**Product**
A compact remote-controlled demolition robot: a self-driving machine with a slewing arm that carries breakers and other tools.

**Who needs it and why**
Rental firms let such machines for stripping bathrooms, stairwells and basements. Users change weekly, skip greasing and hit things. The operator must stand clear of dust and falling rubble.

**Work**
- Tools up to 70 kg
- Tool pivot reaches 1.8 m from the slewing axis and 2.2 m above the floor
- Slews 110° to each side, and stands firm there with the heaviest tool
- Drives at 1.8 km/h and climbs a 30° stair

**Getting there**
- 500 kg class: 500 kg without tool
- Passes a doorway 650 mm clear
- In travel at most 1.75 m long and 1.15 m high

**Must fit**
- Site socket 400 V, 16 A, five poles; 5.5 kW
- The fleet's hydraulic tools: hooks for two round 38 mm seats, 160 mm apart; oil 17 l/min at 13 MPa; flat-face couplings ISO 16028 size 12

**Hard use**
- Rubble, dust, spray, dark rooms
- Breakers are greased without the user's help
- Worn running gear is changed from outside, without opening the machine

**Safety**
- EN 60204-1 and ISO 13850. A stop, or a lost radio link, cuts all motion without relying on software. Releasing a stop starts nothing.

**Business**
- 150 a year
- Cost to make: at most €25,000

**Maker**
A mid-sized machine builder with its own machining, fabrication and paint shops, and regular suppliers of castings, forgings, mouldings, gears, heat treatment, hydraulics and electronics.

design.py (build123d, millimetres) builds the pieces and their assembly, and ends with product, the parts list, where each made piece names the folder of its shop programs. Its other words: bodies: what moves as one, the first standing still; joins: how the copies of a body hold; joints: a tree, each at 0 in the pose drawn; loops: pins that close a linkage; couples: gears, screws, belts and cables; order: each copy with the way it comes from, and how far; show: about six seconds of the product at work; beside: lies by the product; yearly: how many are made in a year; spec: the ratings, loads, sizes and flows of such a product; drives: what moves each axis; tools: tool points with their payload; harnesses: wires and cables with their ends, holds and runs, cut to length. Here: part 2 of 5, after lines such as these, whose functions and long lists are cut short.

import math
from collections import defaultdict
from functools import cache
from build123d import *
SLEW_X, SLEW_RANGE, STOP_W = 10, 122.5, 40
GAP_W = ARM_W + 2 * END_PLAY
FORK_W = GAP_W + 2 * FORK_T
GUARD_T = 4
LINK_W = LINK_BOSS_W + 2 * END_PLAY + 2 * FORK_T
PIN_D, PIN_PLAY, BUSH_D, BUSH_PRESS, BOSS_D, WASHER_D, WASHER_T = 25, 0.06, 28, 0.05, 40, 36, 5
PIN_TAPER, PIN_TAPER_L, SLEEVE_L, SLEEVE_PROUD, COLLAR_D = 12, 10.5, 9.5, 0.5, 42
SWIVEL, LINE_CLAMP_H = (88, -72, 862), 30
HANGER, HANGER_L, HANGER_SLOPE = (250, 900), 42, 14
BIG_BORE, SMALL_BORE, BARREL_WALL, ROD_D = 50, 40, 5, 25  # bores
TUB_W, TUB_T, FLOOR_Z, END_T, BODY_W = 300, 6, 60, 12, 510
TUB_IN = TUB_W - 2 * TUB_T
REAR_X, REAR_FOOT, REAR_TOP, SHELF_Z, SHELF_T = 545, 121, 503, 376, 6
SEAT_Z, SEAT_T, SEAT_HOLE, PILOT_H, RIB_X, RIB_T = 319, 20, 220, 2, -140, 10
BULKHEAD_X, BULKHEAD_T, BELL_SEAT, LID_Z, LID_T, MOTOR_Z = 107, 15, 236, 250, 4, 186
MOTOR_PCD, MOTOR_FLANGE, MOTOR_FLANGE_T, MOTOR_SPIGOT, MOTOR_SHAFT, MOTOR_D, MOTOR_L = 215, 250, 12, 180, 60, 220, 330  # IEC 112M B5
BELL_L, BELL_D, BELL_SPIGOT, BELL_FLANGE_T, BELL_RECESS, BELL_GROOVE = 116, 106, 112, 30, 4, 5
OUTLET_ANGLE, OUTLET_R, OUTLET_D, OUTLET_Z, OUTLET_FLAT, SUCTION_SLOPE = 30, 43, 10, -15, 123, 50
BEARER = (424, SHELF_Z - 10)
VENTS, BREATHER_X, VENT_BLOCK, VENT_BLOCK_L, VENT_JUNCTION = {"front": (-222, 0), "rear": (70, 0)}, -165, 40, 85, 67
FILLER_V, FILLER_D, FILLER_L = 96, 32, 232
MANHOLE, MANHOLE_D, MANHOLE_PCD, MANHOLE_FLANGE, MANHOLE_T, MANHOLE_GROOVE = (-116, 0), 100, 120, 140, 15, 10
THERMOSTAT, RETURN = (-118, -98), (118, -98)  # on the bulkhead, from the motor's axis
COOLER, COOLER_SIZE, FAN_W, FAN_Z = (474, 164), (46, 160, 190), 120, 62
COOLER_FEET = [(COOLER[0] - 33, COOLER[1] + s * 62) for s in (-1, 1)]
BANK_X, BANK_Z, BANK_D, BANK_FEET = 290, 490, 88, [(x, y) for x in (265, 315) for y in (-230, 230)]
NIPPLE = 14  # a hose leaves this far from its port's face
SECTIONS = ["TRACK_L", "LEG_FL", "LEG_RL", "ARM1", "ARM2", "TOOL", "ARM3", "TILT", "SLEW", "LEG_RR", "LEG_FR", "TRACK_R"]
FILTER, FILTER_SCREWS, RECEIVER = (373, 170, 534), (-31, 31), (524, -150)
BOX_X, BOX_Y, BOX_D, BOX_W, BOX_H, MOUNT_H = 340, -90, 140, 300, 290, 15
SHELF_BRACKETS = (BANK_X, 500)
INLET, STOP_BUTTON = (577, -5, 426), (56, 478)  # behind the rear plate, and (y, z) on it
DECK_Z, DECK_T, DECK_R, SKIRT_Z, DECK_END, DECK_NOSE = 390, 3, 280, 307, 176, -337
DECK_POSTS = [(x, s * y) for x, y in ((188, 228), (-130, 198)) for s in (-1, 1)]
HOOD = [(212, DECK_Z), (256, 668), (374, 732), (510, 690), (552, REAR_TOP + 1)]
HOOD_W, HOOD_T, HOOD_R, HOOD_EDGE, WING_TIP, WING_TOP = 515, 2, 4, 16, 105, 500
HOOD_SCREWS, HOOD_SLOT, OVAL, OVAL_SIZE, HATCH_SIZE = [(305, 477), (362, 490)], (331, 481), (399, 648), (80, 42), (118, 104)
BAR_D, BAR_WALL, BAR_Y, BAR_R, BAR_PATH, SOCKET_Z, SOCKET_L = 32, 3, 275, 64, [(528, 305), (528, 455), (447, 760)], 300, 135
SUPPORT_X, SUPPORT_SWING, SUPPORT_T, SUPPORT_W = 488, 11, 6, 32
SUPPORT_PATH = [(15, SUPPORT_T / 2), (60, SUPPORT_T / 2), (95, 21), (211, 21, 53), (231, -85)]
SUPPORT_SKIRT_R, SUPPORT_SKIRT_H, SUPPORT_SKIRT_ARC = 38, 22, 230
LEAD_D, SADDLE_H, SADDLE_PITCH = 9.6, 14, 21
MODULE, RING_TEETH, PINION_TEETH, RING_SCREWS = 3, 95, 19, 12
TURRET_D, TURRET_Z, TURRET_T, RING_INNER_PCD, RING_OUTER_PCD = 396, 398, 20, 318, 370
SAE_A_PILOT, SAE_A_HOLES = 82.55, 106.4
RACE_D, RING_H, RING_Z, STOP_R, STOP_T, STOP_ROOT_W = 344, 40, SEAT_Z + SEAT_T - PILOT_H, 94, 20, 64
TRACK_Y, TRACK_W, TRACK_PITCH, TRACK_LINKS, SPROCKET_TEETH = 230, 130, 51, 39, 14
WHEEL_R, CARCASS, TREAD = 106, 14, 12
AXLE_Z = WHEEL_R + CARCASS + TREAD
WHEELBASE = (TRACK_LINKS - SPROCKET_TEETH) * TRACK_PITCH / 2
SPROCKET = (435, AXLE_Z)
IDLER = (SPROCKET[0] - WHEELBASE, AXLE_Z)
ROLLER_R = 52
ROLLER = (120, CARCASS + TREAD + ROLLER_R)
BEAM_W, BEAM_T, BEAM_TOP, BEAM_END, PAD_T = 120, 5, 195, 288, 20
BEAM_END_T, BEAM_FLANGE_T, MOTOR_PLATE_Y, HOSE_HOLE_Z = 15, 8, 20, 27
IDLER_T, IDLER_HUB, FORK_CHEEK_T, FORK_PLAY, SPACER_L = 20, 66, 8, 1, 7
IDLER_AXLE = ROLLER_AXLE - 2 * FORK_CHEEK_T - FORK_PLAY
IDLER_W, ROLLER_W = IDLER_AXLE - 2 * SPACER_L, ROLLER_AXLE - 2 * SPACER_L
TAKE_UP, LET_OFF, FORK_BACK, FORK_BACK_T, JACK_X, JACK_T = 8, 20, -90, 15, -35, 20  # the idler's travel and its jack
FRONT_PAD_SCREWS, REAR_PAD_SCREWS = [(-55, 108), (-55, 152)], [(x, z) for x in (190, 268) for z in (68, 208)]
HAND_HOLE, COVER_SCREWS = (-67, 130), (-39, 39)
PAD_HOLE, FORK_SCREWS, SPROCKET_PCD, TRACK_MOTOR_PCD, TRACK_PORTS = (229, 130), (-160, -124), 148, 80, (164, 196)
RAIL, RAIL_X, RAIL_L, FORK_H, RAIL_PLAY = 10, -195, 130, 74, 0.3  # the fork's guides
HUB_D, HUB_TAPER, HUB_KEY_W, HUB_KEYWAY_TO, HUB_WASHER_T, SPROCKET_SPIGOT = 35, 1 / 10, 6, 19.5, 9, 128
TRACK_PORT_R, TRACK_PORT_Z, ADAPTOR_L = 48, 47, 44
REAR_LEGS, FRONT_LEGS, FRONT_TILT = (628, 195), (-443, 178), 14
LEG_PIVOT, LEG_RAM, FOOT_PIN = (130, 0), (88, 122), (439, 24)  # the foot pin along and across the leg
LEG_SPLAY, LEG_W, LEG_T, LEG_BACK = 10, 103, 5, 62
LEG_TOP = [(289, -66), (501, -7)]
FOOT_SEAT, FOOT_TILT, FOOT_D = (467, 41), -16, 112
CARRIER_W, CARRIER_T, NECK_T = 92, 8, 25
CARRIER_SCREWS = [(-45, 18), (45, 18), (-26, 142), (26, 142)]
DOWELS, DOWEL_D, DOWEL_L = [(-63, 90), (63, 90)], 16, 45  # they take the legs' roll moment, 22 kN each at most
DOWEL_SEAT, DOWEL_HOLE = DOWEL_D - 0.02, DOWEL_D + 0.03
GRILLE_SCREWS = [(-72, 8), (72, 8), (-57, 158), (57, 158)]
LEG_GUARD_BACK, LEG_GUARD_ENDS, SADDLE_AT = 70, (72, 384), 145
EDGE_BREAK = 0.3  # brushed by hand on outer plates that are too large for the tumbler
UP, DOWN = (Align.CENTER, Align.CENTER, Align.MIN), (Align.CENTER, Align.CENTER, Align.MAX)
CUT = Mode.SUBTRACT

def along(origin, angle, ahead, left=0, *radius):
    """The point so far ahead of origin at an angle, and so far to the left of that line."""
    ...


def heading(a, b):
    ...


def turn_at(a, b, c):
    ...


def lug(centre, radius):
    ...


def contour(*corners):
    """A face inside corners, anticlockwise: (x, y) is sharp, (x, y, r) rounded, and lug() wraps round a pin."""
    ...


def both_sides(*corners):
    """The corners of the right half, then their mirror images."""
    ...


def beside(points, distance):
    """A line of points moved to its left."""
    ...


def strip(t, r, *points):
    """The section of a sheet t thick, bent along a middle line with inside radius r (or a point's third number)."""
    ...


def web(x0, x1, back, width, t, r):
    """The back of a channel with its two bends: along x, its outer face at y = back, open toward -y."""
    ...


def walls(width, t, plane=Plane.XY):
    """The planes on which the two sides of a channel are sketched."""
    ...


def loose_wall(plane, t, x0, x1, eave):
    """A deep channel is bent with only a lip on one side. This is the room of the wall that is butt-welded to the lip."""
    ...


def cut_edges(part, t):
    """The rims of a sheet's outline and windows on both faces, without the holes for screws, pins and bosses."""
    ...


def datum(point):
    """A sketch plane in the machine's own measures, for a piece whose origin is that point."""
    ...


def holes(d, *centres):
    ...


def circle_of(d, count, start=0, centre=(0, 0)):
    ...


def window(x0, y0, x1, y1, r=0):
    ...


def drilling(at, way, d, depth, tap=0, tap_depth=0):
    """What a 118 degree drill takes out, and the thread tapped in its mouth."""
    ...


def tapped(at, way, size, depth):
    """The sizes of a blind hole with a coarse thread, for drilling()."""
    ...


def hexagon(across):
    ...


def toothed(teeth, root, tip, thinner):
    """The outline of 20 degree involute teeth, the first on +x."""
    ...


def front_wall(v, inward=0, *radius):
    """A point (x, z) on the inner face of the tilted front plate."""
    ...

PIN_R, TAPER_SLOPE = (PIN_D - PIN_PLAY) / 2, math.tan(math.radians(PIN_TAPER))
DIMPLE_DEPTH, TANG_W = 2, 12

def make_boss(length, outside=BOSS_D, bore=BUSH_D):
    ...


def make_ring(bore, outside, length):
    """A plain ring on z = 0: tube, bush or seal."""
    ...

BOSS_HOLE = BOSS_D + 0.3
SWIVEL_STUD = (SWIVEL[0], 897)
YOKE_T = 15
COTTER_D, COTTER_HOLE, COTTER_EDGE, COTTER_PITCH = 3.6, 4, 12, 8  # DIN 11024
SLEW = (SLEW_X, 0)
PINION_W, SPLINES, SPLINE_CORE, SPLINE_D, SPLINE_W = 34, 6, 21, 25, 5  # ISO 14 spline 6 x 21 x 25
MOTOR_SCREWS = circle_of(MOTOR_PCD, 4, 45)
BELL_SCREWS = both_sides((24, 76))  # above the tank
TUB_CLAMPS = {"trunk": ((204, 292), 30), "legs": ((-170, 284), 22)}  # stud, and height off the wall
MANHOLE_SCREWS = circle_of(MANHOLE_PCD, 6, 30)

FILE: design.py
@cache
def make_cleaning_cover():
    """Flush with the belly; its spigot carries a 95 x 3 O-ring"""
    r = MANHOLE_D / 2 - 0.08
    with BuildPart() as cover:
        with BuildSketch(Plane.XZ):
            add(contour((0, 0), (MANHOLE_FLANGE / 2, 0), (MANHOLE_FLANGE / 2, TUB_T), (r, TUB_T), (r, 16.5), (r - 0.5, 17), (0, 17)))
            add(window(MANHOLE_D / 2 - 2.5, MANHOLE_GROOVE, MANHOLE_D, MANHOLE_GROOVE + 4), mode=CUT)
        revolve(axis=Axis.Z)
        with Locations(*[Plane((*c, 0), z_dir=(0, 0, -1)) for c in MANHOLE_SCREWS]):
            CounterSinkHole(3.3, 6.75, counter_sink_angle=90)
    return cover.part


@cache
def make_tank_lid():
    """With the tub and the bulkhead it closes a tank of 21 litres, filled to 18"""
    toe, knee = front_wall(0, 1.6), (-240, LID_Z)
    slope = heading(toe, knee)
    neck = FILLER_V / math.sin(math.radians(slope + FRONT_TILT))
    with BuildPart() as lid:
        with BuildSketch(Plane.XZ):
            add(strip(LID_T, 6, toe, knee, (BULKHEAD_X, LID_Z)))
        extrude(amount=TUB_IN / 2, both=True)
        with BuildSketch(Plane.XY.offset(LID_Z)):
            add(holes(12, *VENTS.values()))
        with BuildSketch(Pos(toe[0], 0, toe[1]) * Rot(Y=-slope) * Pos(neck, 0)):
            SlotOverall(45, FILLER_D + 0.1)
        extrude(amount=LID_T, both=True, mode=CUT)
    return lid.part


FILLER_DRILLING = ((0, 0, FILLER_L), (0, 0, -1), 24.5, 20, 26, 15)


@cache
def make_filler_neck():
    """Rises from the tank through the front leg carrier to its cover"""
    with BuildPart() as neck:
        add(make_ring(FILLER_D - 8, FILLER_D, FILLER_L))
        add(drilling(*FILLER_DRILLING), mode=CUT)
    return neck.part


VENT_PORTS = [Plane((0, s * VENT_BLOCK / 2, -VENT_JUNCTION), x_dir=(0, 0, -1), z_dir=(0, s, 0)) for s in (-1, 1)]
VENT_DRILLINGS = [((0, 0, 0), (0, 0, -1), 20.5, 16, 22, 11), ((0, 0, 0), (0, 0, -1), 8, VENT_JUNCTION + 5),
                  *[(tuple(port.origin), tuple(-port.z_dir), 10.5, 16, 12, 13) for port in VENT_PORTS]]


@cache
def make_vent_block():
    """Joins a vent from each end of the tank to the breather. On a slope one of them always lies in the tank's air, and they meet high over
    the tank's middle, where the oil doesn't reach at 35 degrees either way"""
    with BuildPart() as block:
        Box(VENT_BLOCK, VENT_BLOCK, VENT_BLOCK_L, align=DOWN)
        for hole in VENT_DRILLINGS:
            add(drilling(*hole), mode=CUT)
    return block.part


@cache
def make_bulkhead(bored=True):
    """Carries the power unit and the rear of the slew seat; hoses pass over its shoulders, cables through its notch.
    The bell housing's seat, bore and threads are cut once the chassis is welded"""
    lid, top = LID_Z + LID_T - MOTOR_Z, SEAT_Z - MOTOR_Z
    with BuildPart() as plate:
        with BuildSketch():
            add(contour(*both_sides((TUB_IN / 2, FLOOR_Z - MOTOR_Z), (TUB_IN / 2, lid), (89, lid, 4), (89, 88, 8), (76, 100, 8), (76, top), (48, top), (48, 108, 10))))
            add(holes(BELL_SPIGOT - 4 * (not bored), (0, 0)) + holes(12, *MOTOR_SCREWS) + holes(8, *BELL_SCREWS) + holes(14, THERMOSTAT) + holes(16, RETURN), mode=CUT)
        extrude(amount=BULKHEAD_T)
        if bored:
            with Locations((0, 0, BULKHEAD_T - PILOT_H)):
                Cylinder(BELL_SEAT / 2, PILOT_H, align=UP, mode=CUT)
                Cone(BELL_SPIGOT / 2, BELL_SPIGOT / 2 + 1.5, 1.5, align=DOWN, mode=CUT)  # leads the O-ring in
    return plate.part


RIB_VENT = (-80, 292)


@cache
def make_seat_rib():
    """Carries the front of the slew seat from one tub side to the other"""
    with BuildPart() as rib:
        with BuildSketch():
            add(window(-TUB_IN / 2, LID_Z + LID_T / 2, TUB_IN / 2, SEAT_Z))
            add(holes(32, *both_sides((120, TUB_CLAMPS["legs"][0][1]))) + holes(22, RIB_VENT), mode=CUT)
            add(window(-VENT_BLOCK / 2 - 0.2, SEAT_Z - VENT_BLOCK, VENT_BLOCK / 2 + 0.2, SEAT_Z), mode=CUT)
        extrude(amount=RIB_T)
    return rib.part


def hose_window():
    """The way through a leg carrier and the end plate behind it."""
    return window(-42, 40, 42, 120, 14)


@cache
def make_front_plate():
    with BuildPart() as plate:
        with BuildSketch():
            add(contour(*both_sides((TUB_IN / 2, -30), (TUB_IN / 2, 138), (60, 160, 20))))
            add([hose_window(), *holes(12, *CARRIER_SCREWS), *holes(DOWEL_HOLE, *DOWELS)], mode=CUT)
        extrude(amount=-END_T)
    return plate.part


@cache
def make_rear_plate(brushed=True):
    _, y, z = INLET
    with BuildPart() as plate:
        with BuildSketch():
            add(contour(*both_sides((TUB_W / 2, REAR_FOOT), (TUB_W / 2, 297, 15), (BODY_W / 2, 297), (BODY_W / 2, REAR_TOP))))
            with Locations((0, REAR_LEGS[1])):
                add([hose_window(), *holes(12, *CARRIER_SCREWS), *holes(DOWEL_HOLE, *DOWELS)], mode=CUT)
            with Locations((0, 161)), GridLocations(34, 0, 7, 1):
                SlotOverall(56, 20, rotation=90, mode=CUT)  # air for the motor
            with Locations((COOLER[1], SHELF_Z + SHELF_T + FAN_Z - 2)), GridLocations(27, 0, 5, 1):
                SlotOverall(104, 18, rotation=90, mode=CUT)  # air from the oil cooler
            add([window(y - 20, 364, y + 20, z - TUB_T, 8), *holes(22, STOP_BUTTON)], mode=CUT)
        extrude(amount=END_T)
        if brushed:
            chamfer(cut_edges(plate.part, END_T), EDGE_BREAK)
    return plate.part


@cache
def make_inlet_bracket():
    """Holds the mains lead's gland over its window in the rear plate."""
    wall = REAR_X + END_T - INLET[0]
    with BuildPart() as bracket:
        with BuildSketch():
            add(contour((wall, -24), (18, -24, 12), (18, 24, 12), (wall, 24)))
            Circle(10, mode=CUT)
        extrude(amount=-TUB_T)
    return bracket.part


@cache
def make_side_plate(slotted, brushed=True):
    with BuildPart() as plate:
        with BuildSketch():
            add(contour((DECK_END + 3, 308), (412, 355), (520, 297), (REAR_X, 297), (REAR_X, REAR_TOP - 6), (350, REAR_TOP, 20), (285, 488, 15), (228, DECK_Z - DECK_T, 10), (DECK_END + 3, DECK_Z - DECK_T)))
            add([contour((198, 336, 3), (240, 342, 3), (241, 360, 3), (199, 356, 3)), contour((200, 363, 3), (242, 367, 3), (246, 396, 3), (204, 379, 3))], mode=CUT)
            if slotted:
                with Locations((313, 431), (395, 454), (480, 472)):
                    SlotOverall(44, 24, rotation=105, mode=CUT)
            add(holes(6, *HOOD_SCREWS) + holes(9, BEARER), mode=CUT)
        extrude(amount=TUB_T)
        if brushed:
            chamfer(cut_edges(plate.part, TUB_T), EDGE_BREAK)
    return plate.part


@cache
def make_wear_pad():
    with BuildPart() as pad:
        with BuildSketch():
            RectangleRounded(36, 48, 10)
        extrude(amount=DECK_T)
    return pad.part


@cache
def make_slew_seat(faced=True):
    """The slew ring's recess is milled, and its holes are tapped, after welding. The notch lets the motor's shaft and hub by"""
    wing = BODY_W / 2 - TUB_T
    half = [(151, 25, 4), (158, 30, 4), (190, 30), (190, 140, 10), (204, 150), (204, wing), (170, wing), (130, 180, 30), (-60, 180, 30), (-150, 226, 18), (-170, 80, 40)]
    with BuildPart() as seat:
        with BuildSketch(datum(SLEW)):
            add(contour(*half, *[(c[0], -c[1], *c[2:]) for c in reversed(half)]))
            add(holes(SEAT_HOLE, SLEW) + holes(10, *circle_of(RING_INNER_PCD, RING_SCREWS, 15, SLEW)) + holes(8, *DECK_POSTS), mode=CUT)
            for s in (-1, 1):  # the slew's end stops
                add(contour(*[along(SLEW, s * SLEW_RANGE, ahead, s * (STOP_W / 2 + left)) for ahead, left in ((83, 0.2), (114, 0.2), (94, 44), (79, 18))]))
        extrude(amount=SEAT_T)
        if faced:
            with Locations((0, 0, SEAT_T)):
                Cylinder(RACE_D / 2 + 0.1, PILOT_H, align=DOWN, mode=CUT)
    return seat.part


@cache
def make_deck_post():
    height = DECK_Z - DECK_T - SEAT_Z - SEAT_T
    with BuildPart() as post:
        Cylinder(9, height, align=UP)
        chamfer(post.edges().filter_by(GeomType.CIRCLE), 0.5)
        add(drilling(*tapped((0, 0, height), (0, 0, -1), 5, 12)), mode=CUT)
        with Locations((0, 0, height)):
            Cone(0, 3, 3, align=DOWN, mode=CUT)
    return post.part


SOCKET_BOLT = 40


@cache
def make_bar_socket():
    with BuildPart() as socket:
        add(make_ring(BAR_D + 1, 40, SOCKET_L))
        with Locations(Plane((0, 0, SOCKET_BOLT), z_dir=(1, 0, 0))):
            Hole(4.5)
    return socket.part


def bar_corners():
    leg = [(x - BAR_PATH[0][0], BAR_Y, z - SOCKET_Z) for x, z in BAR_PATH]
    return [*[(x, -y, z) for x, y, z in leg], *reversed(leg)]


@cache
def make_roll_bar():
    with BuildPart() as bar:
        with BuildLine():
            FilletPolyline(*bar_corners(), radius=BAR_R)
        with BuildSketch(Plane(bar_corners()[0])):
            Circle(BAR_D / 2)
            Circle(BAR_D / 2 - BAR_WALL, mode=CUT)
        sweep()
        with Locations(*[Plane((0, y, SOCKET_BOLT), z_dir=(1, 0, 0)) for y in (-BAR_Y, BAR_Y)]):
            Hole(4.5)
    return bar.part


@cache
def make_support_plate():
    with BuildPart() as plate:
        with BuildSketch():
            add(contour(lug((0, 0), 42), (-56, 55, 8), (-56, -55, 8)))
            Circle(22.15, mode=CUT)
        extrude(amount=TUB_T)
    return plate.part


@cache
def make_support_skirt():
    """Stiffens the support plate from below."""
    with BuildPart() as skirt:
        with BuildSketch(Plane.XZ.rotated((0, 0, -SUPPORT_SKIRT_ARC / 2))):
            add(window(SUPPORT_SKIRT_R, -SUPPORT_SKIRT_H, SUPPORT_SKIRT_R + DECK_T, 0))
        revolve(axis=Axis.Z, revolution_arc=SUPPORT_SKIRT_ARC)
    return skirt.part


@cache
def make_support_bush():
    """The hollow pivot of the cable support; the mains lead passes through it."""
    with BuildPart() as bush:
        with BuildSketch(Plane.XZ):
            add(contour((19, -5), (22, -5), (22, TUB_T), (24, TUB_T), (24, 13), (33, 13), (33, 16), (32, 17), (22, 17), (18, 13), (18, -4)))
        revolve(axis=Axis.Z)
    return bush.part


def support_face(ahead, start, turn):
    x, z = along(start, turn, ahead, SUPPORT_T / 2)
    return Pos(x, 0, z) * Rot(Y=-turn)


LEAD_SADDLES = {"root": support_face(20, SUPPORT_PATH[2], 0), "tip": support_face(-14, SUPPORT_PATH[4], heading(*SUPPORT_PATH[3:]))}
SADDLE_HOLES = [(0, s * SADDLE_PITCH / 2) for s in (-1, 1)]


@cache
def make_cable_support():
    with BuildPart() as arm:
        with BuildSketch(Plane.XZ):
            add(strip(SUPPORT_T, 8, *SUPPORT_PATH))
        extrude(amount=SUPPORT_W / 2, both=True)
        Cylinder(42, SUPPORT_T, align=UP)
        Hole(24.2)
        with Locations(*LEAD_SADDLES.values()), Locations(*SADDLE_HOLES):
            Cylinder(2, 3 * SUPPORT_T, mode=CUT)
    return arm.part


BEARER_L = BODY_W - 2 * TUB_T
BEARER_DRILLINGS = [tapped((0, s * BEARER_L / 2, 0), (0, -s, 0), 8, 18) for s in (-1, 1)]


@cache
def make_shelf_bearer():
    with BuildPart() as bar:
        Box(20, BEARER_L, 20)
        add([drilling(*hole) for hole in BEARER_DRILLINGS], mode=CUT)
        with Locations((0, -BEARER_SCREW), (0, BEARER_SCREW)):
            Hole(4)
    return bar.part


@cache
def make_shelf_bracket():
    """Welded between the tub and a side plate; two lie under the valve bank's feet and two under the shelf's rear"""
    with BuildPart() as bar:
        Box(20, (BEARER_L - TUB_W) / 2, 20)
        Hole(4)
    return bar.part


BEARER_SCREW, BRACKET_SCREW = 195, (BEARER_L + TUB_W) / 4
SHELF_SCREWS = [(x, s * y) for x, y in ((BEARER[0], BEARER_SCREW), *[(x, BRACKET_SCREW) for x in SHELF_BRACKETS]) for s in (-1, 1)]
BOX_MOUNTS = [(across, out) for across in (-130, 130) for out in (19, 116)]  # under the corners of the box's floor
BOX_FEET = [(BOX_X + out, BOX_Y + across) for across, out in BOX_MOUNTS]
RECEIVER_FEET = circle_of(104, 2, 90, RECEIVER)
COOLER_PORTS = Pos(0, 62, COOLER_SIZE[2]), Pos(0, -44, 0) * Rot(Y=180)


@cache
def make_shelf():
    """Carries valve bank, cooler, receiver and electrical box"""
    with BuildPart() as shelf:
        with BuildSketch():
            add(window(232, -246, 540, 246, 10))
            add([window(215, -143, 336, 143, 12), window(320, 92, 392, 143, 12), window(372, -138, 416, 56, 6), window(474, -80, 560, 76, 12)], mode=CUT)
            add(holes(16, (RECEIVER[0], RECEIVER[1] + 26)) + holes(32, (COOLER[0], COOLER[1] + COOLER_PORTS[1].position.Y)), mode=CUT)
            add(holes(6, *BANK_FEET, *BOX_FEET, *COOLER_FEET, *RECEIVER_FEET), mode=CUT)
        extrude(amount=-SHELF_T)
        with Locations(*SHELF_SCREWS):
            CounterSinkHole(4.5, 9, counter_sink_angle=90)
    return shelf.part


PUMP_TURN, OUTLET = OUTLET_ANGLE - 45, along((0, 0), OUTLET_ANGLE, OUTLET_R)
PUMP_SCREWS = [along((0, 0), PUMP_TURN, s * 30, -s * 30) for s in (1, -1)]  # group 2, two-bolt flange with a 50 pilot
OUTLET_SEAT = (14, 1.5)  # in the pump's face; it squeezes a 10 x 2 O-ring by a quarter
PRESSURE_PORT = Rot(Z=OUTLET_ANGLE) * Plane((OUTLET_FLAT, 0, OUTLET_Z), x_dir=(0, 0, 1), z_dir=(1, 0, 0)).location  # ISO 9974, M16 x 1.5
BELL_DRILLINGS = [*[tapped((*c, -BELL_L), (0, 0, 1), 10, 20) for c in PUMP_SCREWS],
                  ((*OUTLET, -BELL_L), (0, 0, 1), OUTLET_D, BELL_L + OUTLET_Z),  # pressure passage from the pump's face
                  *[((*along((0, 0), OUTLET_ANGLE, OUTLET_FLAT), OUTLET_Z), (*along((0, 0), OUTLET_ANGLE, -1), 0), *size) for size in ((14.5, 16, 16, 12), (9, OUTLET_FLAT - OUTLET_R))],
                  ((0, -MOTOR_FLANGE / 2, OUTLET_Z), (0, 1, 0), 8, 96)]  # drains the coupling's room, should the pump's shaft seal weep


@cache
def make_bell_housing():
    """Zero is the motor's face. The flange lies metal to metal on the bulkhead; the body hangs in the tank, sealed by an O-ring on its spigot and one on the pump's"""
    r, spigot, face, rim, neck = BELL_D / 2, BELL_SPIGOT / 2 - 0.08, BELL_SEAT / 2 - 1, MOTOR_FLANGE / 2, -BELL_FLANGE_T
    with BuildPart() as bell:
        with BuildSketch(Plane.XZ):
            add(contour((26, -BELL_L), (r - 1, -BELL_L), (r, 1 - BELL_L), (r, neck - END_T - 4), (spigot, neck - END_T), (spigot, neck), (face, neck), (face, neck + PILOT_H + 1), (rim, neck + PILOT_H + 1),
                        (rim, 0), (MOTOR_SPIGOT / 2 + 0.5, 0), (MOTOR_SPIGOT / 2, -0.5), (MOTOR_SPIGOT / 2, -BELL_RECESS), (34, -BELL_RECESS), (34, 28 - BELL_L), (30, 24 - BELL_L), (30, 10 - BELL_L), (25, 10 - BELL_L), (25, 1.5 - BELL_L)))
            add(window(BELL_SPIGOT / 2 - 2.5, neck - BELL_GROOVE - 4, rim, neck - BELL_GROOVE), mode=CUT)
        revolve(axis=Axis.Z)
        split(bisect_by=Plane(PRESSURE_PORT), keep=Keep.BOTTOM)
        with Locations(*MOTOR_SCREWS):
            Hole(6.5)
        with Locations(*[(*c, -BELL_RECESS) for c in BELL_SCREWS]):
            CounterSinkHole(4.25, 9, counter_sink_angle=90)
        for hole in BELL_DRILLINGS:
            add(drilling(*hole), mode=CUT)
    return bell.part


CUP_HOLE = (14, 9)


@cache
def make_screw_cup():
    """Welded inside the tank over the threads of the two lower motor studs, so that no oil creeps along them"""
    with BuildPart() as cup:
        Cylinder(10, 16, align=DOWN)
        chamfer(cup.edges().filter_by(GeomType.CIRCLE), 0.5)
        add(drilling((0, 0, 0), (0, 0, -1), *CUP_HOLE), mode=CUT)
    return cup.part


# ---------------------------------------------------------------- deck cover and hood

def skirt_line():
    """The middle of the skirt from above: two straight sides, and a curved nose."""
    r, y, spread = DECK_R - DECK_T / 2, (HOOD_W - DECK_T) / 2, math.radians(46)
    nose = DECK_NOSE + DECK_R - r / math.cos(spread)
    corner = nose + y * math.tan(spread)
    return [(DECK_END, y), (corner, y, 12), (nose, 0, DECK_R - DECK_T), (corner, -y, 12), (DECK_END, -y)]


@cache
def make_deck_skirt(brushed=True):
    with BuildPart() as skirt:
        with BuildSketch():
            add(strip(DECK_T, 12, *skirt_line()))
        extrude(amount=DECK_Z - DECK_T - SKIRT_Z)
        with BuildSketch(Plane((DECK_NOSE + DECK_R, 0, 0))):  # clears the front leg carrier
            add(contour((0, 0), along((0, 0), 160, 2 * DECK_R), along((0, 0), 200, 2 * DECK_R)))
        extrude(amount=16, mode=CUT)
        if brushed:
            chamfer(cut_edges(skirt.part, DECK_T), EDGE_BREAK)
    return skirt.part


@cache
def make_deck_top(brushed=True):
    (_, y), *nose, _ = skirt_line()
    with BuildPart() as top:
        with BuildSketch():
            add(contour((206, y), *[(*c[:2], c[2] + DECK_T / 2) for c in nose], (206, -y), (206, -90), (150, -60), (150, 60), (206, 90)))
            add(holes(TURRET_D + 8, SLEW), mode=CUT)
        extrude(amount=-DECK_T)
        with Locations(*DECK_POSTS):
            CounterSinkHole(4, 5.6, counter_sink_angle=90)
        if brushed:
            chamfer(cut_edges(top.part, DECK_T), EDGE_BREAK)
    return top.part


EDGE_SET = math.tan(math.radians(22.5))
SKIN_W = HOOD_W - 2 * (HOOD_EDGE + HOOD_T * EDGE_SET)


def hood_face(k, down=0, y=0):
    """A plane on the outside of the hood's facet k, its x running toward the rear edge."""
    way = heading(HOOD[k], HOOD[k + 1])
    (x, z), (c, s) = along(HOOD[k], way, down), along((0, 0), way, 1)
    return Plane((x, y, z), x_dir=(c, 0, s), z_dir=(-s, 0, c))


HATCH = (3, 88, -157)


@cache
def make_hood_skin(brushed=True):
    with BuildPart() as skin:
        with BuildSketch(Plane.XZ):
            add(strip(HOOD_T, 10, *beside(HOOD, -HOOD_T / 2)))
        extrude(amount=SKIN_W / 2, both=True)
        with BuildSketch(hood_face(*HATCH)):
            RectangleRounded(*HATCH_SIZE, 26)
        extrude(amount=-HOOD_T, mode=CUT)
        with BuildSketch(hood_face(2)):
            with Locations(*[(row, y) for row in (68, 88, 108) for y in (-190, -166, -118, -94, -70, 196, 220)]):
                SlotOverall(19, 12, rotation=90)
        extrude(amount=-HOOD_T, mode=CUT)
        if brushed:
            chamfer(cut_edges(skin.part, HOOD_T), EDGE_BREAK)
    return skin.part


def hood_outline():
    """The flat of a hood side, from the top of the wing round the roof to the rear corner."""
    foot, *roof = beside(HOOD, -HOOD_EDGE - (HOOD_R + HOOD_T) * EDGE_SET)
    slope = heading(foot, roof[0])
    return [along(foot, slope, (WING_TOP - 17 - foot[1]) / math.sin(math.radians(slope))), *roof]


@cache
def make_hood_side(left, brushed=True):
    """Four flanges at 45 degrees meet the skin and break the hood's edges."""
    edge = hood_outline()
    flare = [0, *[abs(math.tan(math.radians(turn / 2))) for turn in map(turn_at, edge, edge[1:], edge[2:])], 0]
    reach, lean = HOOD_EDGE * math.sqrt(2) - (HOOD_R + 2 * HOOD_T) * EDGE_SET, math.sqrt(0.5)
    with BuildPart() as side:
        with BuildSketch():
            add(contour((WING_TIP, DECK_Z), (190, DECK_Z), *reversed(edge)))
            with Locations(OVAL):
                SlotOverall(*OVAL_SIZE, mode=CUT)
            add(holes(7, *HOOD_SCREWS), mode=CUT)
            if left:
                with Locations(HOOD_SLOT):
                    SlotOverall(16, 6, rotation=90, mode=CUT)
        extrude(amount=HOOD_T)
        for k, (a, b) in enumerate(zip(edge, edge[1:])):
            start, length = 22 if k == 0 else 0.5, math.dist(a, b) - 0.5
            root = Pos(*a) * Rot(Z=heading(a, b))
            hinge = root * Pos(0, 0, HOOD_T + HOOD_R)
            revolve(root * (Plane.XZ * window(start, 0, length, HOOD_T)), Axis.X.located(hinge), 45)
            with BuildSketch(hinge * Rot(X=45) * Pos(0, 0, -HOOD_T - HOOD_R)):
                spread = (HOOD_R + reach) * lean - 2
                add(contour((start, 0), (length, 0), (length + spread * flare[k + 1], reach), (start - spread * flare[k], reach)))
            extrude(amount=HOOD_T)
        if brushed:  # the short edges at the corners and the slot are drawn square
            chamfer([rim for rim in cut_edges(side.part, HOOD_T) if rim.length > 2 * HOOD_EDGE], EDGE_BREAK)
        if left:
            mirror(about=Plane.XY, mode=Mode.REPLACE)
    return side.part


WING_SLOPE = heading((WING_TIP, DECK_Z), hood_outline()[0])
HOOD_SLOPE = heading(*HOOD[:2])
WING_L = (HOOD[0][0] - WING_TIP) * math.sin(math.radians(HOOD_SLOPE)) / math.sin(math.radians(HOOD_SLOPE - WING_SLOPE))
WING_W = 46

@cache
def make_hood_wing(left):
    """A sloping top and an inner cheek that run from the hood's front down to the deck; x lies along the slope."""
    drop = HOOD_T + HOOD_R
    low = along((0, 0), -WING_SLOPE, HOOD[0][0] - WING_TIP)
    start, end = drop / math.tan(math.radians(WING_SLOPE)) + 1, WING_L - (drop + 0.5) / math.tan(math.radians(HOOD_SLOPE - WING_SLOPE))
    with BuildPart() as wing:
        with BuildSketch(Plane.YZ.offset(start)):
            add(strip(HOOD_T, HOOD_R, (-HOOD_T / 2, 0), (-HOOD_T / 2, WING_W - HOOD_T / 2), (-drop - 0.5, WING_W - HOOD_T / 2)))
        extrude(amount=end - start)
        with BuildSketch(Plane.XY.offset(WING_W - HOOD_T)):
            add(contour((start, -drop), (start, -drop - 0.5), low, (end, -drop - 0.5), (end, -drop)))
        extrude(amount=HOOD_T)
        if left:
            mirror(about=Plane.XY, mode=Mode.REPLACE)
    return wing.part


# ---------------------------------------------------------------- track units

@cache
def make_track_beam(left, wall=False, brushed=True):
    """A channel, open below. The side toward the tub has the screw holes, the fork's slot and the hose hole."""
    eave = BEAM_TOP - BEAM_T - 10
    with BuildPart() as beam:
        with BuildSketch(*walls(BEAM_W, BEAM_T)):
            add(contour((-215, eave), (-215, eave - 2), (-245, 150, 10), (-245, 106, 10), (-215, 80, 10), (ROLLER[0] - 45, 80, 30), lug(ROLLER, 20), (ROLLER[0] + 45, 80, 30), (BEAM_END, 80), (BEAM_END, eave)))
            add(holes(11, ROLLER), mode=CUT)
        extrude(amount=BEAM_T)
        add(web(-215, BEAM_END, BEAM_TOP, BEAM_W, BEAM_T, 10))
        with BuildSketch(Plane.XZ.offset(-BEAM_TOP)):
            add(window(-230, -15, -110 + LET_OFF, 15, 6))  # the idler stands through the top
        extrude(amount=BEAM_T, mode=CUT)
        with BuildSketch(walls(BEAM_W, BEAM_T)[left]):
            add(holes(11, *FRONT_PAD_SCREWS) + holes(44, PAD_HOLE))
            with Locations(((sum(FORK_SCREWS) + LET_OFF - TAKE_UP) / 2, AXLE_Z)):
                SlotCenterToCenter(FORK_SCREWS[1] - FORK_SCREWS[0] + LET_OFF + TAKE_UP, 9)
        extrude(amount=BEAM_T, mode=CUT)
        with BuildSketch(walls(BEAM_W, BEAM_T)[not left]):
            with Locations(HAND_HOLE):
                RectangleRounded(64, 66, 5)
                add(holes(4, *[(x, 0) for x in COVER_SCREWS]))
        extrude(amount=BEAM_T, mode=CUT)
        add(loose_wall(walls(BEAM_W, BEAM_T)[left], BEAM_T, -215, BEAM_END + 1, eave), mode=Mode.INTERSECT if wall else CUT)
        if brushed and not wall:
            chamfer(cut_edges(beam.part, BEAM_T), EDGE_BREAK)
    return beam.part


@cache
def make_beam_cover():
    with BuildPart() as cover:
        with BuildSketch():
            RectangleRounded(96, 84, 8)
        extrude(amount=GUARD_T)
        with Locations(*[(x, 0, GUARD_T) for x in COVER_SCREWS]):
            CounterSinkHole(2.5, 4.5, counter_sink_angle=90)
    return cover.part


@cache
def make_beam_end():
    """Spreads the motor plate's moment into the beam's top and both its walls; each hose has a hole of its own. x runs outward from the middle of the track."""
    with BuildPart() as plate:
        with BuildSketch(datum((0, AXLE_Z))):
            add(contour(*both_sides((BEAM_W / 2, 80), (BEAM_W / 2, BEAM_TOP, 15))))
            add(holes(17, *[(TRACK_PORT_Z - 1, AXLE_Z + s * HOSE_HOLE_Z) for s in (-1, 1)]), mode=CUT)
        extrude(amount=BEAM_END_T)
    return plate.part


@cache
def make_jack_plate():
    """Tapped for the track's tension screw, whose head pushes the fork and lies behind the hand hole"""
    with BuildPart() as plate:
        Box(BEAM_W - 2 * BEAM_T, 90, JACK_T, align=UP)
        Hole(8)
    return plate.part


@cache
def make_motor_plate():
    with BuildPart() as plate:
        with BuildSketch(datum(SPROCKET)):
            add(contour(lug(SPROCKET, 65), (BEAM_END + BEAM_END_T, 189), (BEAM_END + BEAM_END_T, 86)))
            add(holes(112.3, SPROCKET), mode=CUT)
        extrude(amount=END_T)
    return plate.part


TRACK_PORT_SEATS = [Rot(Z=a) * Pos(TRACK_PORT_R, 0, TRACK_PORT_Z) * Rot(Y=90) for a in TRACK_PORTS]
SLEEVE_DRILLINGS = [((*along((0, 0), a, 62), TRACK_PORT_Z), (*along((0, 0), a, -1), 0), 18, 14) for a in TRACK_PORTS]


@cache
def make_motor_sleeve():
    """z runs outward from the middle of the track; the motor is screwed to its floor."""
    with BuildPart() as sleeve:
        with BuildSketch(Plane.XZ):
            add(contour((30, -25), (55, -25), (56, -24), (56, MOTOR_PLATE_Y + END_T), (62, MOTOR_PLATE_Y + END_T), (62, 58), (60, 60), (52, 60), (51, 59), (51, -15), (30.5, -15), (30, -15.5)))
        revolve(axis=Axis.Z)
        with Locations(*circle_of(TRACK_MOTOR_PCD, 4, 45)):
            Hole(5.5)
        add([drilling(*hole) for hole in SLEEVE_DRILLINGS], mode=CUT)
    return sleeve.part


DRUM_END, DRUM_FLOOR, SPROCKET_T = -68, -38, 15
DRUM_DRILLINGS = [tapped((*c, -SPROCKET_T / 2), (0, 0, -1), 8, 18) for c in circle_of(SPROCKET_PCD, 8)]


@cache
def make_sprocket_drum():
    """An M12 screw draws it onto the motor's taper, which then holds 530 N m without its key. It reaches back over the sleeve and centres the sprocket"""
    face, spigot, small = -SPROCKET_T / 2, SPROCKET_SPIGOT / 2, (HUB_D - HUB_TAPER * (DRUM_FLOOR - DRUM_END)) / 2
    with BuildPart() as drum:
        with BuildSketch(Plane.XZ):
            add(contour((small, DRUM_END), (30, DRUM_END), (34, -50), (78, -50), (83, -45), (83, face), (spigot, face), (spigot, -0.5), (spigot - 0.5, 0), (61, 0), (61, DRUM_FLOOR), (HUB_D / 2, DRUM_FLOOR)))
        revolve(axis=Axis.Z)
        with BuildSketch():
            add(window(0, -HUB_KEY_W / 2, HUB_KEYWAY_TO, HUB_KEY_W / 2))
        extrude(amount=DRUM_END, mode=CUT)
        add([drilling(*hole) for hole in DRUM_DRILLINGS], mode=CUT)
    return drum.part


@cache
def make_hub_washer():
    """Countersunk for ISO 10642 M12"""
    t = HUB_WASHER_T
    with BuildPart() as washer:
        with BuildSketch(Plane.XZ):
            add(contour((6.5, 0), (24, 0), (24, t - 1), (23, t), (13.5, t), (6.5, t - 7)))
        revolve(axis=Axis.Z)
    return washer.part


@cache
def make_sprocket():
    tooth = contour((102, -13), (119, -5, 3), (119, 5, 3), (102, 13))
    with BuildPart() as sprocket:
        with BuildSketch():
            Circle(WHEEL_R)
            with PolarLocations(0, SPROCKET_TEETH, 90):
                add(tooth)
            add(holes(SPROCKET_SPIGOT + 0.3, (0, 0)) + holes(9, *circle_of(SPROCKET_PCD, 8)), mode=CUT)
        extrude(amount=SPROCKET_T / 2, both=True)
    return sprocket.part


def bearing_bore(width):
    """The inside of a wheel, from the top down: a seat for a 6204 bearing at each end."""
    half = [(24, width / 2), (23.49, width / 2 - 0.5), (23.49, width / 2 - 14), (20.5, width / 2 - 14)]
    return half + [(r, -z) for r, z in reversed(half)]


@cache
def make_idler():
    with BuildPart() as idler:
        Cylinder(WHEEL_R, IDLER_T)
        Hole(IDLER_HUB / 2 + 0.15)
    return idler.part


@cache
def make_idler_hub():
    half = [(IDLER_HUB / 2, IDLER_W / 2 - 1), (IDLER_HUB / 2 - 1, IDLER_W / 2)]
    with BuildPart() as hub:
        with BuildSketch(Plane.XZ):
            add(contour(*[(r, -z) for r, z in reversed(half)], *half, *bearing_bore(IDLER_W)))
        revolve(axis=Axis.Z)
    return hub.part


@cache
def make_roller():
    """Its two rims run outside the track's guide lugs."""
    half = [(31, 29), (ROLLER_R, 29), (ROLLER_R, ROLLER_W / 2 - 2), (ROLLER_R - 2, ROLLER_W / 2)]
    with BuildPart() as roller:
        with BuildSketch(Plane.XZ):
            add(contour(*[(r, -z) for r, z in reversed(half)], *half, *bearing_bore(ROLLER_W)))
        revolve(axis=Axis.Z)
    return roller.part


@cache
def make_axle(length, wheel):
    seat = 20.01 / 2  # k6
    half = [(13, wheel / 2 - 14), (seat, wheel / 2 - 14), (seat, length / 2 - 1), (9.5, length / 2), (0, length / 2)]
    with BuildPart() as axle:
        with BuildSketch(Plane.XZ):
            add(contour(*[(r, -z) for r, z in reversed(half)], *half))
        revolve(axis=Axis.Z)
        add([drilling(*tapped((0, 0, s * length / 2), (0, 0, -s), 10, 20)) for s in (-1, 1)], mode=CUT)
    return axle.part


@cache
def make_wheel_spacer():
    """Keeps a bearing's inner ring against the axle's shoulder"""
    return make_boss(SPACER_L - 0.1, 26, 20.2)


@cache
def make_fork_cheek():
    """Its tail slides between two rails, which carry the idler's load; the screws only keep it from rattling."""
    step, low, high = RAIL_X - LET_OFF - 1, AXLE_Z - FORK_H / 2, AXLE_Z + FORK_H / 2
    with BuildPart() as cheek:
        with BuildSketch(datum(IDLER)):
            add(contour((-298, 85, 24), (step, 85), (step, low), (FORK_BACK + 4, low), (FORK_BACK + 4, high), (step, high), (step, 179), (-298, 179, 24)))
            add(holes(8, *[(x, AXLE_Z) for x in FORK_SCREWS]), mode=CUT)
        extrude(amount=-FORK_CHEEK_T)
        CounterSinkHole(5.5, 11.2, counter_sink_angle=90)
    return cheek.part


@cache
def make_fork_back():
    with BuildPart() as plate:
        Box(IDLER_AXLE, FORK_H - 8, FORK_BACK_T, align=UP)
    return plate.part


@cache
def make_fork_rail():
    """Four of these carry the idler's fork; each is welded along the edge away from it"""
    with BuildPart() as rail:
        Box(RAIL, RAIL, RAIL_L, align=UP)
    return rail.part


@cache
def make_front_pad():
    """Spaces the track beam off the tub"""
    x = FRONT_PAD_SCREWS[0][0]
    with BuildPart() as pad:
        with BuildSketch(datum(FRONT_PAD_SCREWS[0])):
            add(window(x - 20, 84, x + 20, 176, 8))
            add(holes(10, *FRONT_PAD_SCREWS), mode=CUT)
        extrude(amount=PAD_T)
    return pad.part


@cache
def make_rear_pad(thickness, screw_hole):
    """The tapped pad on the tub, or the flange on the beam. Their screws lie above and below the beam, so a track unit comes off from outside"""
    (x0, z0), *_, (x1, z1) = REAR_PAD_SCREWS
    with BuildPart() as pad:
        with BuildSketch(datum(PAD_HOLE)):
            add(window(x0 - 18, z0 - 14, x1 + 14, z1 + 14, 8))
            add(holes(screw_hole, *REAR_PAD_SCREWS) + holes(44, PAD_HOLE), mode=CUT)
        extrude(amount=thickness)
    return pad.part


# ---------------------------------------------------------------- legs

@cache
def make_carrier_plate(outer, brushed=True):
    """The outer plate has a window through which the carrier's screws are driven."""
    with BuildPart() as plate:
        with BuildSketch():
            add(contour(*both_sides(lug(LEG_PIVOT, 30), (110, 150, 30), (58, 190, 20))))
            add(holes(BOSS_HOLE, *both_sides(LEG_PIVOT)) + holes(PIN_D, *both_sides(LEG_RAM)), mode=CUT)
            if outer:
                add([contour(*both_sides((60, 3, 12), (60, 70, 20), (41, 100, 20), (41, 157, 12))), *holes(6, *GRILLE_SCREWS)], mode=CUT)
            else:
                add([hose_window(), *holes(13, *CARRIER_SCREWS), *holes(DOWEL_SEAT, *DOWELS)], mode=CUT)
        extrude(amount=CARRIER_T)
        if brushed:
            chamfer(cut_edges(plate.part, CARRIER_T), EDGE_BREAK)
    return plate.part


@cache
def make_carrier_tie():
    with BuildPart() as plate:
        Box(96, CARRIER_W - 2 * CARRIER_T, TUB_T)
    return plate.part


@cache
def make_carrier_neck():
    with BuildPart() as neck:
        with BuildSketch():
            add(contour(*both_sides((68, -4, 14), (90, 130, 20), (48, 163, 20))))
            add([hose_window(), *holes(13, *CARRIER_SCREWS), *holes(DOWEL_SEAT, *DOWELS)], mode=CUT)
        extrude(amount=-NECK_T)
    return neck.part


@cache
def make_carrier_cover(mesh):
    """Keeps the base pins of both leg cylinders in. The rear one is the grille."""
    edge = LEG_RAM[0] - TANG_W / 2 - 0.3
    with BuildPart() as cover:
        with BuildSketch():
            add(contour(*both_sides((edge, -4, 8), (edge, 172, 30))))
            if mesh:
                with Locations((0, 82)), GridLocations(11, 11, 11, 12):
                    Rectangle(8, 8, mode=CUT)
            else:
                add(holes(FILLER_D + 2, (0, FILLER_V)), mode=CUT)
            add(holes(6.6, *GRILLE_SCREWS), mode=CUT)
        extrude(amount=DECK_T)
    return cover.part


@cache
def make_leg(wall=False, brushed=True):
    """A tapered channel; x runs from the pivot to the foot, and the back faces the floor when the leg is down."""
    eave = LEG_BACK - LEG_T - 10
    seat = FOOT_SEAT[0] + (eave - FOOT_SEAT[1]) / math.tan(math.radians(FOOT_TILT))
    with BuildPart() as leg:
        with BuildSketch(*walls(LEG_W, LEG_T)):
            add(contour(lug((0, 0), 31), along(LEG_TOP[0], heading(*LEG_TOP), -42, 0, 60), (*LEG_TOP[1], 8), along(FOOT_SEAT, FOOT_TILT, 38), (seat, eave), (-14, eave, 10)))
            add(holes(PIN_D, (0, 0), FOOT_PIN), mode=CUT)
        extrude(amount=LEG_T)
        add(web(0, 395, LEG_BACK, LEG_W, LEG_T, 10))
        with BuildSketch(Plane.XZ.offset(-LEG_BACK)):
            add(holes(24, (0, 0)))  # lets rubble fall out
        extrude(amount=LEG_T, mode=CUT)
        add(loose_wall(walls(LEG_W, LEG_T)[1], LEG_T, 0, 395, eave), mode=Mode.INTERSECT if wall else CUT)
        if brushed:  # the foot's seat and the back's ends are drawn square
            chamfer([rim for rim in cut_edges(leg.part, LEG_T) if rim.center().Y < eave - 2 * LEG_T], EDGE_BREAK)
    return leg.part


@cache
def make_leg_top():
    with BuildPart() as plate:
        Box(math.dist(*LEG_TOP) - 10, LEG_W - 2 * LEG_T, GUARD_T, align=(Align.MIN, Align.CENTER, Align.MIN))
    return plate.part


@cache
def make_leg_collar():
    return make_ring(PIN_D, 46, (LINK_W - LEG_W) / 2)


FOOT_T, FOOT_FLOOR, PAD_SEAT, PAD_WASHER_D, PAD_WASHER_T = 26, 12, 14, 30, 2.5


@cache
def make_foot_cup():
    r = FOOT_D / 2
    with BuildPart() as cup:
        with BuildSketch(Plane.XZ):
            add(contour((5, 0), (r - 1, 0), (r, 1), (r, FOOT_T, 8), (43, FOOT_T), (43, FOOT_FLOOR), (5, FOOT_FLOOR)))
        revolve(axis=Axis.Z)
    return cup.part


@cache
def make_leg_guard(brushed=True):
    t, r, width = DECK_T, 6, LINK_W + 1
    eave, (root, tip) = LEG_GUARD_BACK - t - r, LEG_GUARD_ENDS
    with BuildPart() as guard:
        with BuildSketch(*walls(width, t)):
            add(contour((root, eave), (root, eave - 2), (52, 40, 10), (114, 15, 20), (310, 28, 60), (tip, 27, 8), (tip, eave)))
        extrude(amount=t)
        add(web(root, tip, LEG_GUARD_BACK, width, t, r))
        with BuildSketch(Plane.XZ.offset(-LEG_GUARD_BACK)):
            add(holes(6.6, *[(SADDLE_AT, z) for z in SADDLE_SCREWS]))
        extrude(amount=t, mode=CUT)
        if brushed:
            chamfer(cut_edges(guard.part, t), EDGE_BREAK)
    return guard.part


SADDLE_TOP, SADDLE_SCREWS = LEG_GUARD_BACK - DECK_T, (-13, 13)
SADDLE_DRILLINGS = [tapped((x, SADDLE_TOP, YOKE_T / 2), (0, -1, 0), 6, 11) for x in SADDLE_SCREWS]


@cache
def make_guard_saddle():
    with BuildPart() as saddle:
        with BuildSketch():
            add(window(-22, 16, 22, SADDLE_TOP))
            Circle(SMALL_BORE / 2 + BARREL_WALL, mode=CUT)
        extrude(amount=YOKE_T)
        add([drilling(*hole) for hole in SADDLE_DRILLINGS], mode=CUT)
    return saddle.part


BOARD_SIZE, BOARD_T = (110, 170), 1.6
BOARD_HOLES = [(x, y) for x in (-50, 50) for y in (-80, 0, 80)]
BOARD_PLUGS = {"J1": (-34, 72), "J2": (-14, -46), "J3": (3, -76), "J4": (-19, -75), "J5": (-35, -76), "J6": (40, -76), "J8": (-6, 74), "J9": (36, -62), "J10": (-46, 24), "J11": (26, -76)}
COILS = [f"{section}_{way}" for section in SECTIONS for way in "AB"]
# The nets of the stop circuit's plugs. Each channel runs from the safety relay through the receiver and the stop button, and back.
# The relay's reset loop (CHECK) runs through the contactor's mirror contact and the receiver's reset relay. PUMP reaches the contactor's coil (RUN)
# only through the receiver's start relay or the contactor's own holding contact.
PLUG_NETS = {"J3": ["+24V", "GND", "DATA", "STOP1_OUT", "STOP1_MID", "STOP2_OUT", "STOP2_MID", "CHECK_MID", "CHECK_IN", "PUMP", "RUN"],
             "J9": ["STOP1_MID", "STOP1_IN", "STOP2_MID", "STOP2_IN"],
             "J8": ["+24V", "GND", "STOP1_OUT", "STOP1_IN", "STOP2_OUT", "STOP2_IN", "CHECK_OUT", "CHECK_IN"], "J10": ["+24V", "VALVES", "+24V", "PUMP"],
             "J5": ["RUN", "CONTACTOR", "CHECK_OUT", "CHECK_MID", "PUMP", "RUN"]}


@cache
def make_control_board():
    """Meters the valve coils and switches contactor, lamps and fan from the receiver's serial line"""
    with BuildPart() as board:
        Box(*BOARD_SIZE, BOARD_T, align=UP)
        with Locations(*BOARD_HOLES):
            Hole(1.6)
    return board.part


# ---------------------------------------------------------------- bought parts, to their catalogue sizes

CAP_HEAD, HEX_HEAD, SOCKET_KEY = {3: 5.5, 4: 7, 5: 8.5, 6: 10, 8: 13, 10: 16, 12: 18}, {8: 13, 10: 16, 12: 18, 16: 24}, {3: 2.5, 4: 3, 5: 4, 6: 5, 8: 6, 10: 8, 12: 10}


@cache
def make_screw(standard, d, length):
    top = {"ISO4762": d, "ISO4017": 0.625 * d, "ISO7380": 0.55 * d, "ISO10642": 0}[standard]
    with BuildPart() as screw:
        Cylinder(d / 2, length, align=DOWN)
        if standard == "ISO4017":
            extrude(hexagon(HEX_HEAD[d]), top)
        else:
            if standard == "ISO4762":
                Cylinder(CAP_HEAD[d] / 2, top, align=UP)
            elif standard == "ISO7380":
                Cone(0.875 * d, 0.5 * d, top, align=UP)
            else:
                Cone(d / 2, 1.12 * d, 0.62 * d, align=DOWN)
            extrude(Pos(0, 0, top) * hexagon(SOCKET_KEY[d] - (standard != "ISO4762")), -0.4 * d, mode=CUT)
    return screw.part


@cache
def make_nut(d, height):
    with BuildPart() as nut:
        extrude(hexagon(HEX_HEAD[d]), height)
        Hole(d / 2)
    return nut.part


@cache
def make_set_screw(d, length):
    with BuildPart() as screw:
        Cylinder(d / 2, length, align=DOWN)
        extrude(hexagon(d / 2), -0.6 * d, mode=CUT)
    return screw.part


@cache
def make_dowel():
    with BuildPart() as dowel:
        Cylinder(DOWEL_D / 2, DOWEL_L, align=UP)
        chamfer(dowel.edges().filter_by(GeomType.CIRCLE), 1)
    return dowel.part


@cache
def make_filler_plug():
    with BuildPart() as plug:
        add(make_fitting(-12, (26, 12), (31, 4)))
        extrude(Pos(0, 0, 4) * hexagon(12), -8, mode=CUT)
    return plug.part


@cache
def make_grease_screw():
    """Hollow, with a cup nipple at the bottom of its socket."""
    with BuildPart() as screw:
        add(make_screw("ISO10642", 8, 20))
        with Locations((0, 0, -3.2)):
            CounterSinkHole(1, 2.2, counter_sink_angle=90)
    return screw.part


@cache
def make_taper_sleeve():
    """Slit; the washer drives it up the pin's taper until it fills the lug. Zero is the pin's end."""
    bore = lambda z: (PIN_R - (PIN_TAPER_L + z) * TAPER_SLOPE, z)
    nose = SLEEVE_PROUD - SLEEVE_L
    with BuildPart() as sleeve:
        with BuildSketch(Plane.XZ):
            add(contour(bore(nose), (PIN_D / 2, nose), (PIN_D / 2, SLEEVE_PROUD), bore(SLEEVE_PROUD)))
        revolve(axis=Axis.Z, revolution_arc=354)
    return sleeve.part


@cache
def make_spring_cotter():
    """Its straight leg lies along z; the other springs round the wedge's back."""
    edge = COTTER_EDGE + COTTER_D / 2 - 0.2
    with BuildPart() as cotter:
        with BuildLine(Plane.XZ):
            FilletPolyline((0, -32), (0, 36), (edge, 36), (edge, -11), (edge - 4, -19), (edge + 3, -31), radius=6.5)
        with BuildSketch(Plane.XY.offset(-32)):
            Circle(COTTER_D / 2)
        sweep()
    return cotter.part


@cache
def make_fitting(start, *steps, bore=0):
    """A turned fitting along z: each step is (diameter, length); a negative diameter is a hexagon across its flats."""
    with BuildPart() as fitting:
        for d, length in steps:
            extrude(Pos(0, 0, start) * (holes(d, (0, 0))[0] if d > 0 else hexagon(-d)), length)
            start += length
        if bore:
            Hole(bore / 2)
    return fitting.part


@cache
def make_elbow(thread, body, height):
    """A screw-in elbow; its outlet points along +x."""
    with BuildPart() as elbow:
        add(make_fitting(-10, (thread, 10), (-body, height + body / 2 - 2)))
        with Locations(Plane((0, 0, height), z_dir=(1, 0, 0))):
            Cylinder(body / 2 - 3, 26, align=UP)
    return elbow.part


TEE_AT, TEE_BRANCH = 12, 36


@cache
def make_tool_tee():
    """A union in the tool line, with a branch along +x for the lubricator."""
    with BuildPart() as tee:
        add(make_fitting(-34, (18, 24), (20, 10), (-24, 22), (-21, 10), (20, 20)))
        with Locations(Plane((0, 0, TEE_AT), z_dir=(1, 0, 0))):
            add(make_fitting(0, (12, 16), (-14, 8), (9, TEE_BRANCH - 24)))
    return tee.part


@cache
def make_o_ring(bore, cord):
    with BuildPart() as ring:
        Torus((bore + cord) / 2, cord / 2)
    return ring.part


@cache
def make_hose_clamp(d, height):
    """A rubber-lined clamp on an M6 stud; the hoses run along x."""
    with BuildPart() as clamp:
        add(make_fitting(-6, (6, 6), (-13, height - d / 2)))
        with BuildSketch(Plane((0, 0, height), z_dir=(1, 0, 0))):
            Circle(d / 2 + 2.5)
        extrude(amount=8, both=True)
        with Locations(Plane((0, 0, height), z_dir=(1, 0, 0))):
            Hole(d / 2)
    return clamp.part


@cache
def make_line_swivel():
    """A swivel in the tool line, on an M6 stud; the line runs along x."""
    drop, out = SWIVEL[2] - SWIVEL_STUD[1], -SWIVEL[1] - GAP_W / 2
    with BuildPart() as swivel:
        add(make_fitting(-6, (6, 6), (-13, 6)))
        extrude(window(-10, drop + 8, 10, 9, 4), 3)
        extrude(window(-10, drop + 8, 10, drop + 11), out)
        with Locations(Plane((0, drop, out), z_dir=(1, 0, 0))):
            add(make_fitting(-56, (21, 30), (-22, 14), (-27, 24), (-22, 14), (21, 30)))
    return swivel.part


HANGER_TIP = along((0, 0), HANGER_SLOPE, -HANGER_L)
HANGER_BAND = (HANGER_TIP[0], SWIVEL[2] - HANGER[1], -SWIVEL[1] - FORK_W / 2)


@cache
def make_hose_hanger(band):
    """A wire link on an M6 stud; on the left it carries a band round the tool line. It is drawn stiff"""
    with BuildPart() as hanger:
        add(make_fitting(-6, (6, 6), (-10, 4), (7, 5), (12, 3)))
        with BuildSketch(Plane.XY.offset(6.5), mode=Mode.PRIVATE) as link:
            SlotCenterPoint(along((0, 0), HANGER_SLOPE, -HANGER_L / 2), HANGER_TIP, 10)
        path = link.sketch.face().outer_wire()
        with BuildSketch(Plane(path @ 0, z_dir=path % 0)):
            Circle(2)
        sweep(path=path)
        if band:
            with BuildSketch(Plane.YZ.offset(HANGER_BAND[0])):
                add(contour(lug(HANGER_BAND[1:], 10), lug((HANGER_TIP[1] - 5, 6.5), 4.5)))
                add(holes(15, HANGER_BAND[1:]), mode=CUT)
            extrude(amount=6, both=True)
    return hanger.part


@cache
def make_lifting_saddle():
    with BuildPart() as saddle:
        with BuildSketch(Plane.XZ):
            add(contour((-24, 0), (24, 0), lug((0, 11), 14)))
            add(holes(14.2, (0, 11)), mode=CUT)
        extrude(amount=11, both=True)
    return saddle.part


@cache
def make_lifting_ring():
    with BuildPart() as ring:
        path = (Plane.YZ * contour((-26, 0, 13), (26, 0, 13), (26, 60, 25), (-26, 60, 25))).outer_wire()
        with BuildSketch(Plane(path @ 0, z_dir=path % 0)):
            Circle(7)
        sweep(path=path)
    return ring.part


@cache
def make_lashing_ring():
    with BuildPart() as ring:
        Cylinder(9, 5, align=UP)
        with Locations(Plane.XZ.shift_origin((0, 0, 20))):
            Torus(15, 3.5)
    return ring.part


@cache
def make_foot_pad():
    with BuildPart() as pad:
        Cylinder(42.5, 26, align=UP)
        fillet(pad.edges().sort_by(Axis.Z)[-1], 10)
        with Locations((0, 0, 26)):
            CounterBoreHole(5.25, PAD_WASHER_D / 2 + 0.5, 26 - PAD_SEAT)
    return pad.part


def on_track(s):
    """The frame at s links along the inside of the track, forward from the top of the sprocket; y points outward."""
    straight, half = WHEELBASE / TRACK_PITCH, TRACK_LINKS / 2
    start = Pos(-WHEELBASE, 0) * Rot(Z=180) if s >= half else Pos()
    s %= half
    return start * Pos(-min(s, straight) * TRACK_PITCH, 0) * Rot(Z=max(s - straight, 0) * 360 / SPROCKET_TEETH) * Pos(0, WHEEL_R)


@cache
def make_track():
    guide = Solid.extrude(contour((-10, 3), (-5, -17), (5, -17), (10, 3)), (0, 0, 13))
    cleat = lambda grow, height: (Plane.XZ.offset(-height) * contour(*both_sides((5 + grow, 12), (5 + grow, 34 - grow), (14 + grow, 40 - grow), (14 + grow, 60 + grow)))).outer_wire()
    tread = Solid.make_loft([cleat(4.5, CARCASS - 2), cleat(0, CARCASS + TREAD - 0.01)], ruled=True)
    with BuildPart() as track:
        with BuildSketch(Plane((-WHEELBASE / 2, 0, 0))):
            SlotCenterToCenter(WHEELBASE, 2 * (WHEEL_R + CARCASS))
            SlotCenterToCenter(WHEELBASE, 2 * WHEEL_R, mode=CUT)
        extrude(amount=TRACK_W / 2, both=True)
        links = range(TRACK_LINKS)
        add([on_track(k + 0.5) * Pos(0, 0, z) * guide for k in links for z in (-26, 13)])
        add([on_track(k + shift) * Rot(Y=turn) * tread for k in links for shift, turn in ((0.25, 0), (0.75, 180))])
        with Locations(*[on_track(k) * Pos(0, CARCASS / 2) for k in links]):
            Box(27, CARCASS + 6, 20, mode=CUT)
        with BuildSketch(Plane((-WHEELBASE / 2, 0, 0))):
            SlotCenterToCenter(WHEELBASE, 2 * AXLE_Z)
        extrude(amount=TRACK_W, both=True, mode=Mode.INTERSECT)
    return track.part


@cache
def make_track_motor():
    with BuildPart() as motor:
        add(make_fitting(-35, (59.9, 20), (100, 76), (62, 2)))
        with Locations(*[(*c, 61) for c in circle_of(82, 4, 45)]):
            add(make_fitting(0, (14, 3.5), bore=7))
        with Locations(Pos(0, 0, 63) * Rot(Z=45)), GridLocations(12, 0, 3, 1):
            Box(3, 46, 1, align=UP)  # ribs on the end cover
        add(make_fitting(-35, (HUB_D + 0.1, 50)), mode=CUT)
        add([drilling(*tapped((*c, -15), (0, 0, 1), 10, 18)) for c in circle_of(TRACK_MOTOR_PCD, 4, 45)], mode=CUT)
        with Locations(*TRACK_PORT_SEATS):
            add(make_fitting(-12, (12, 12), (18, 3)), mode=CUT)
    return motor.part


HUB_SEAT = DRUM_FLOOR - DRUM_END - 1


@cache
def make_track_shaft():
    """Tapered, with its key; zero is the large end."""
    with BuildPart() as shaft:
        Cone((HUB_D - HUB_TAPER * HUB_SEAT) / 2, HUB_D / 2, HUB_SEAT, align=DOWN)
        Cylinder(HUB_D / 2, 53, align=UP)
        extrude(Pos(0, 0, -2) * window(12, 0.03 - HUB_KEY_W / 2, HUB_KEYWAY_TO - 0.3, HUB_KEY_W / 2 - 0.03), -25)
        add(drilling(*tapped((0, 0, -HUB_SEAT), (0, 0, 1), 12, 24)), mode=CUT)
    return shaft.part


@cache
def make_slew_shaft():
    """Splined; zero is the shoulder."""
    seat = PINION_W - 2
    with BuildPart() as shaft:
        with BuildSketch():
            Circle(SPLINE_CORE / 2 - 0.03)
            with PolarLocations(0, SPLINES // 2):
                Rectangle(SPLINE_D - 0.5, SPLINE_W - 0.06)
        extrude(amount=-seat)
        Cylinder(16, 65, align=UP)
        add(drilling(*tapped((0, 0, -seat), (0, 0, 1), 8, 18)), mode=CUT)
    return shaft.part


SLEW_PORTS = [(54, -25, 112), (74, -25, 112)]


@cache
def make_slew_motor():
    with BuildPart() as motor:
        with BuildSketch():
            add(contour(*[lug(c, r) for c, r in (((SAE_A_HOLES / 2, 0), 12), ((0, 4), 34), ((-SAE_A_HOLES / 2, 0), 12), ((0, -4), 34))]))
            add(holes(13.5, *circle_of(SAE_A_HOLES, 2)), mode=CUT)
        extrude(amount=15)
        add(make_fitting(-6, (SAE_A_PILOT, 66), (80, 3), (SAE_A_PILOT, 45)))
        extrude(Pos(0, 0, 108) * window(-38, -38, 38, 38, 18), 42)
        extrude(Pos(0, 0, 112) * window(20, -36, 84, -10, 3), 34)  # holding valves and brake release
        add(make_fitting(150, (70, 14), (40, 3)))  # spring-applied brake
        with Locations(*SLEW_PORTS):
            add(make_fitting(-NIPPLE, (-14, NIPPLE)))
        add(make_fitting(-6, (32.1, 50)), mode=CUT)
    return motor.part


@cache
def make_slew_ring_inner():
    pitch = MODULE * RING_TEETH / 2
    with BuildPart() as ring:
        with BuildSketch():
            Circle(RACE_D / 2)
            add(Rot(Z=90) * toothed(RING_TEETH, pitch - 0.9 * MODULE, pitch + 1.25 * MODULE, -0.2), mode=CUT)
        extrude(amount=-RING_H)
        with Locations(*circle_of(RING_INNER_PCD, RING_SCREWS, 15)):
            CounterBoreHole(5.5, 8.5, 11)
    return ring.part
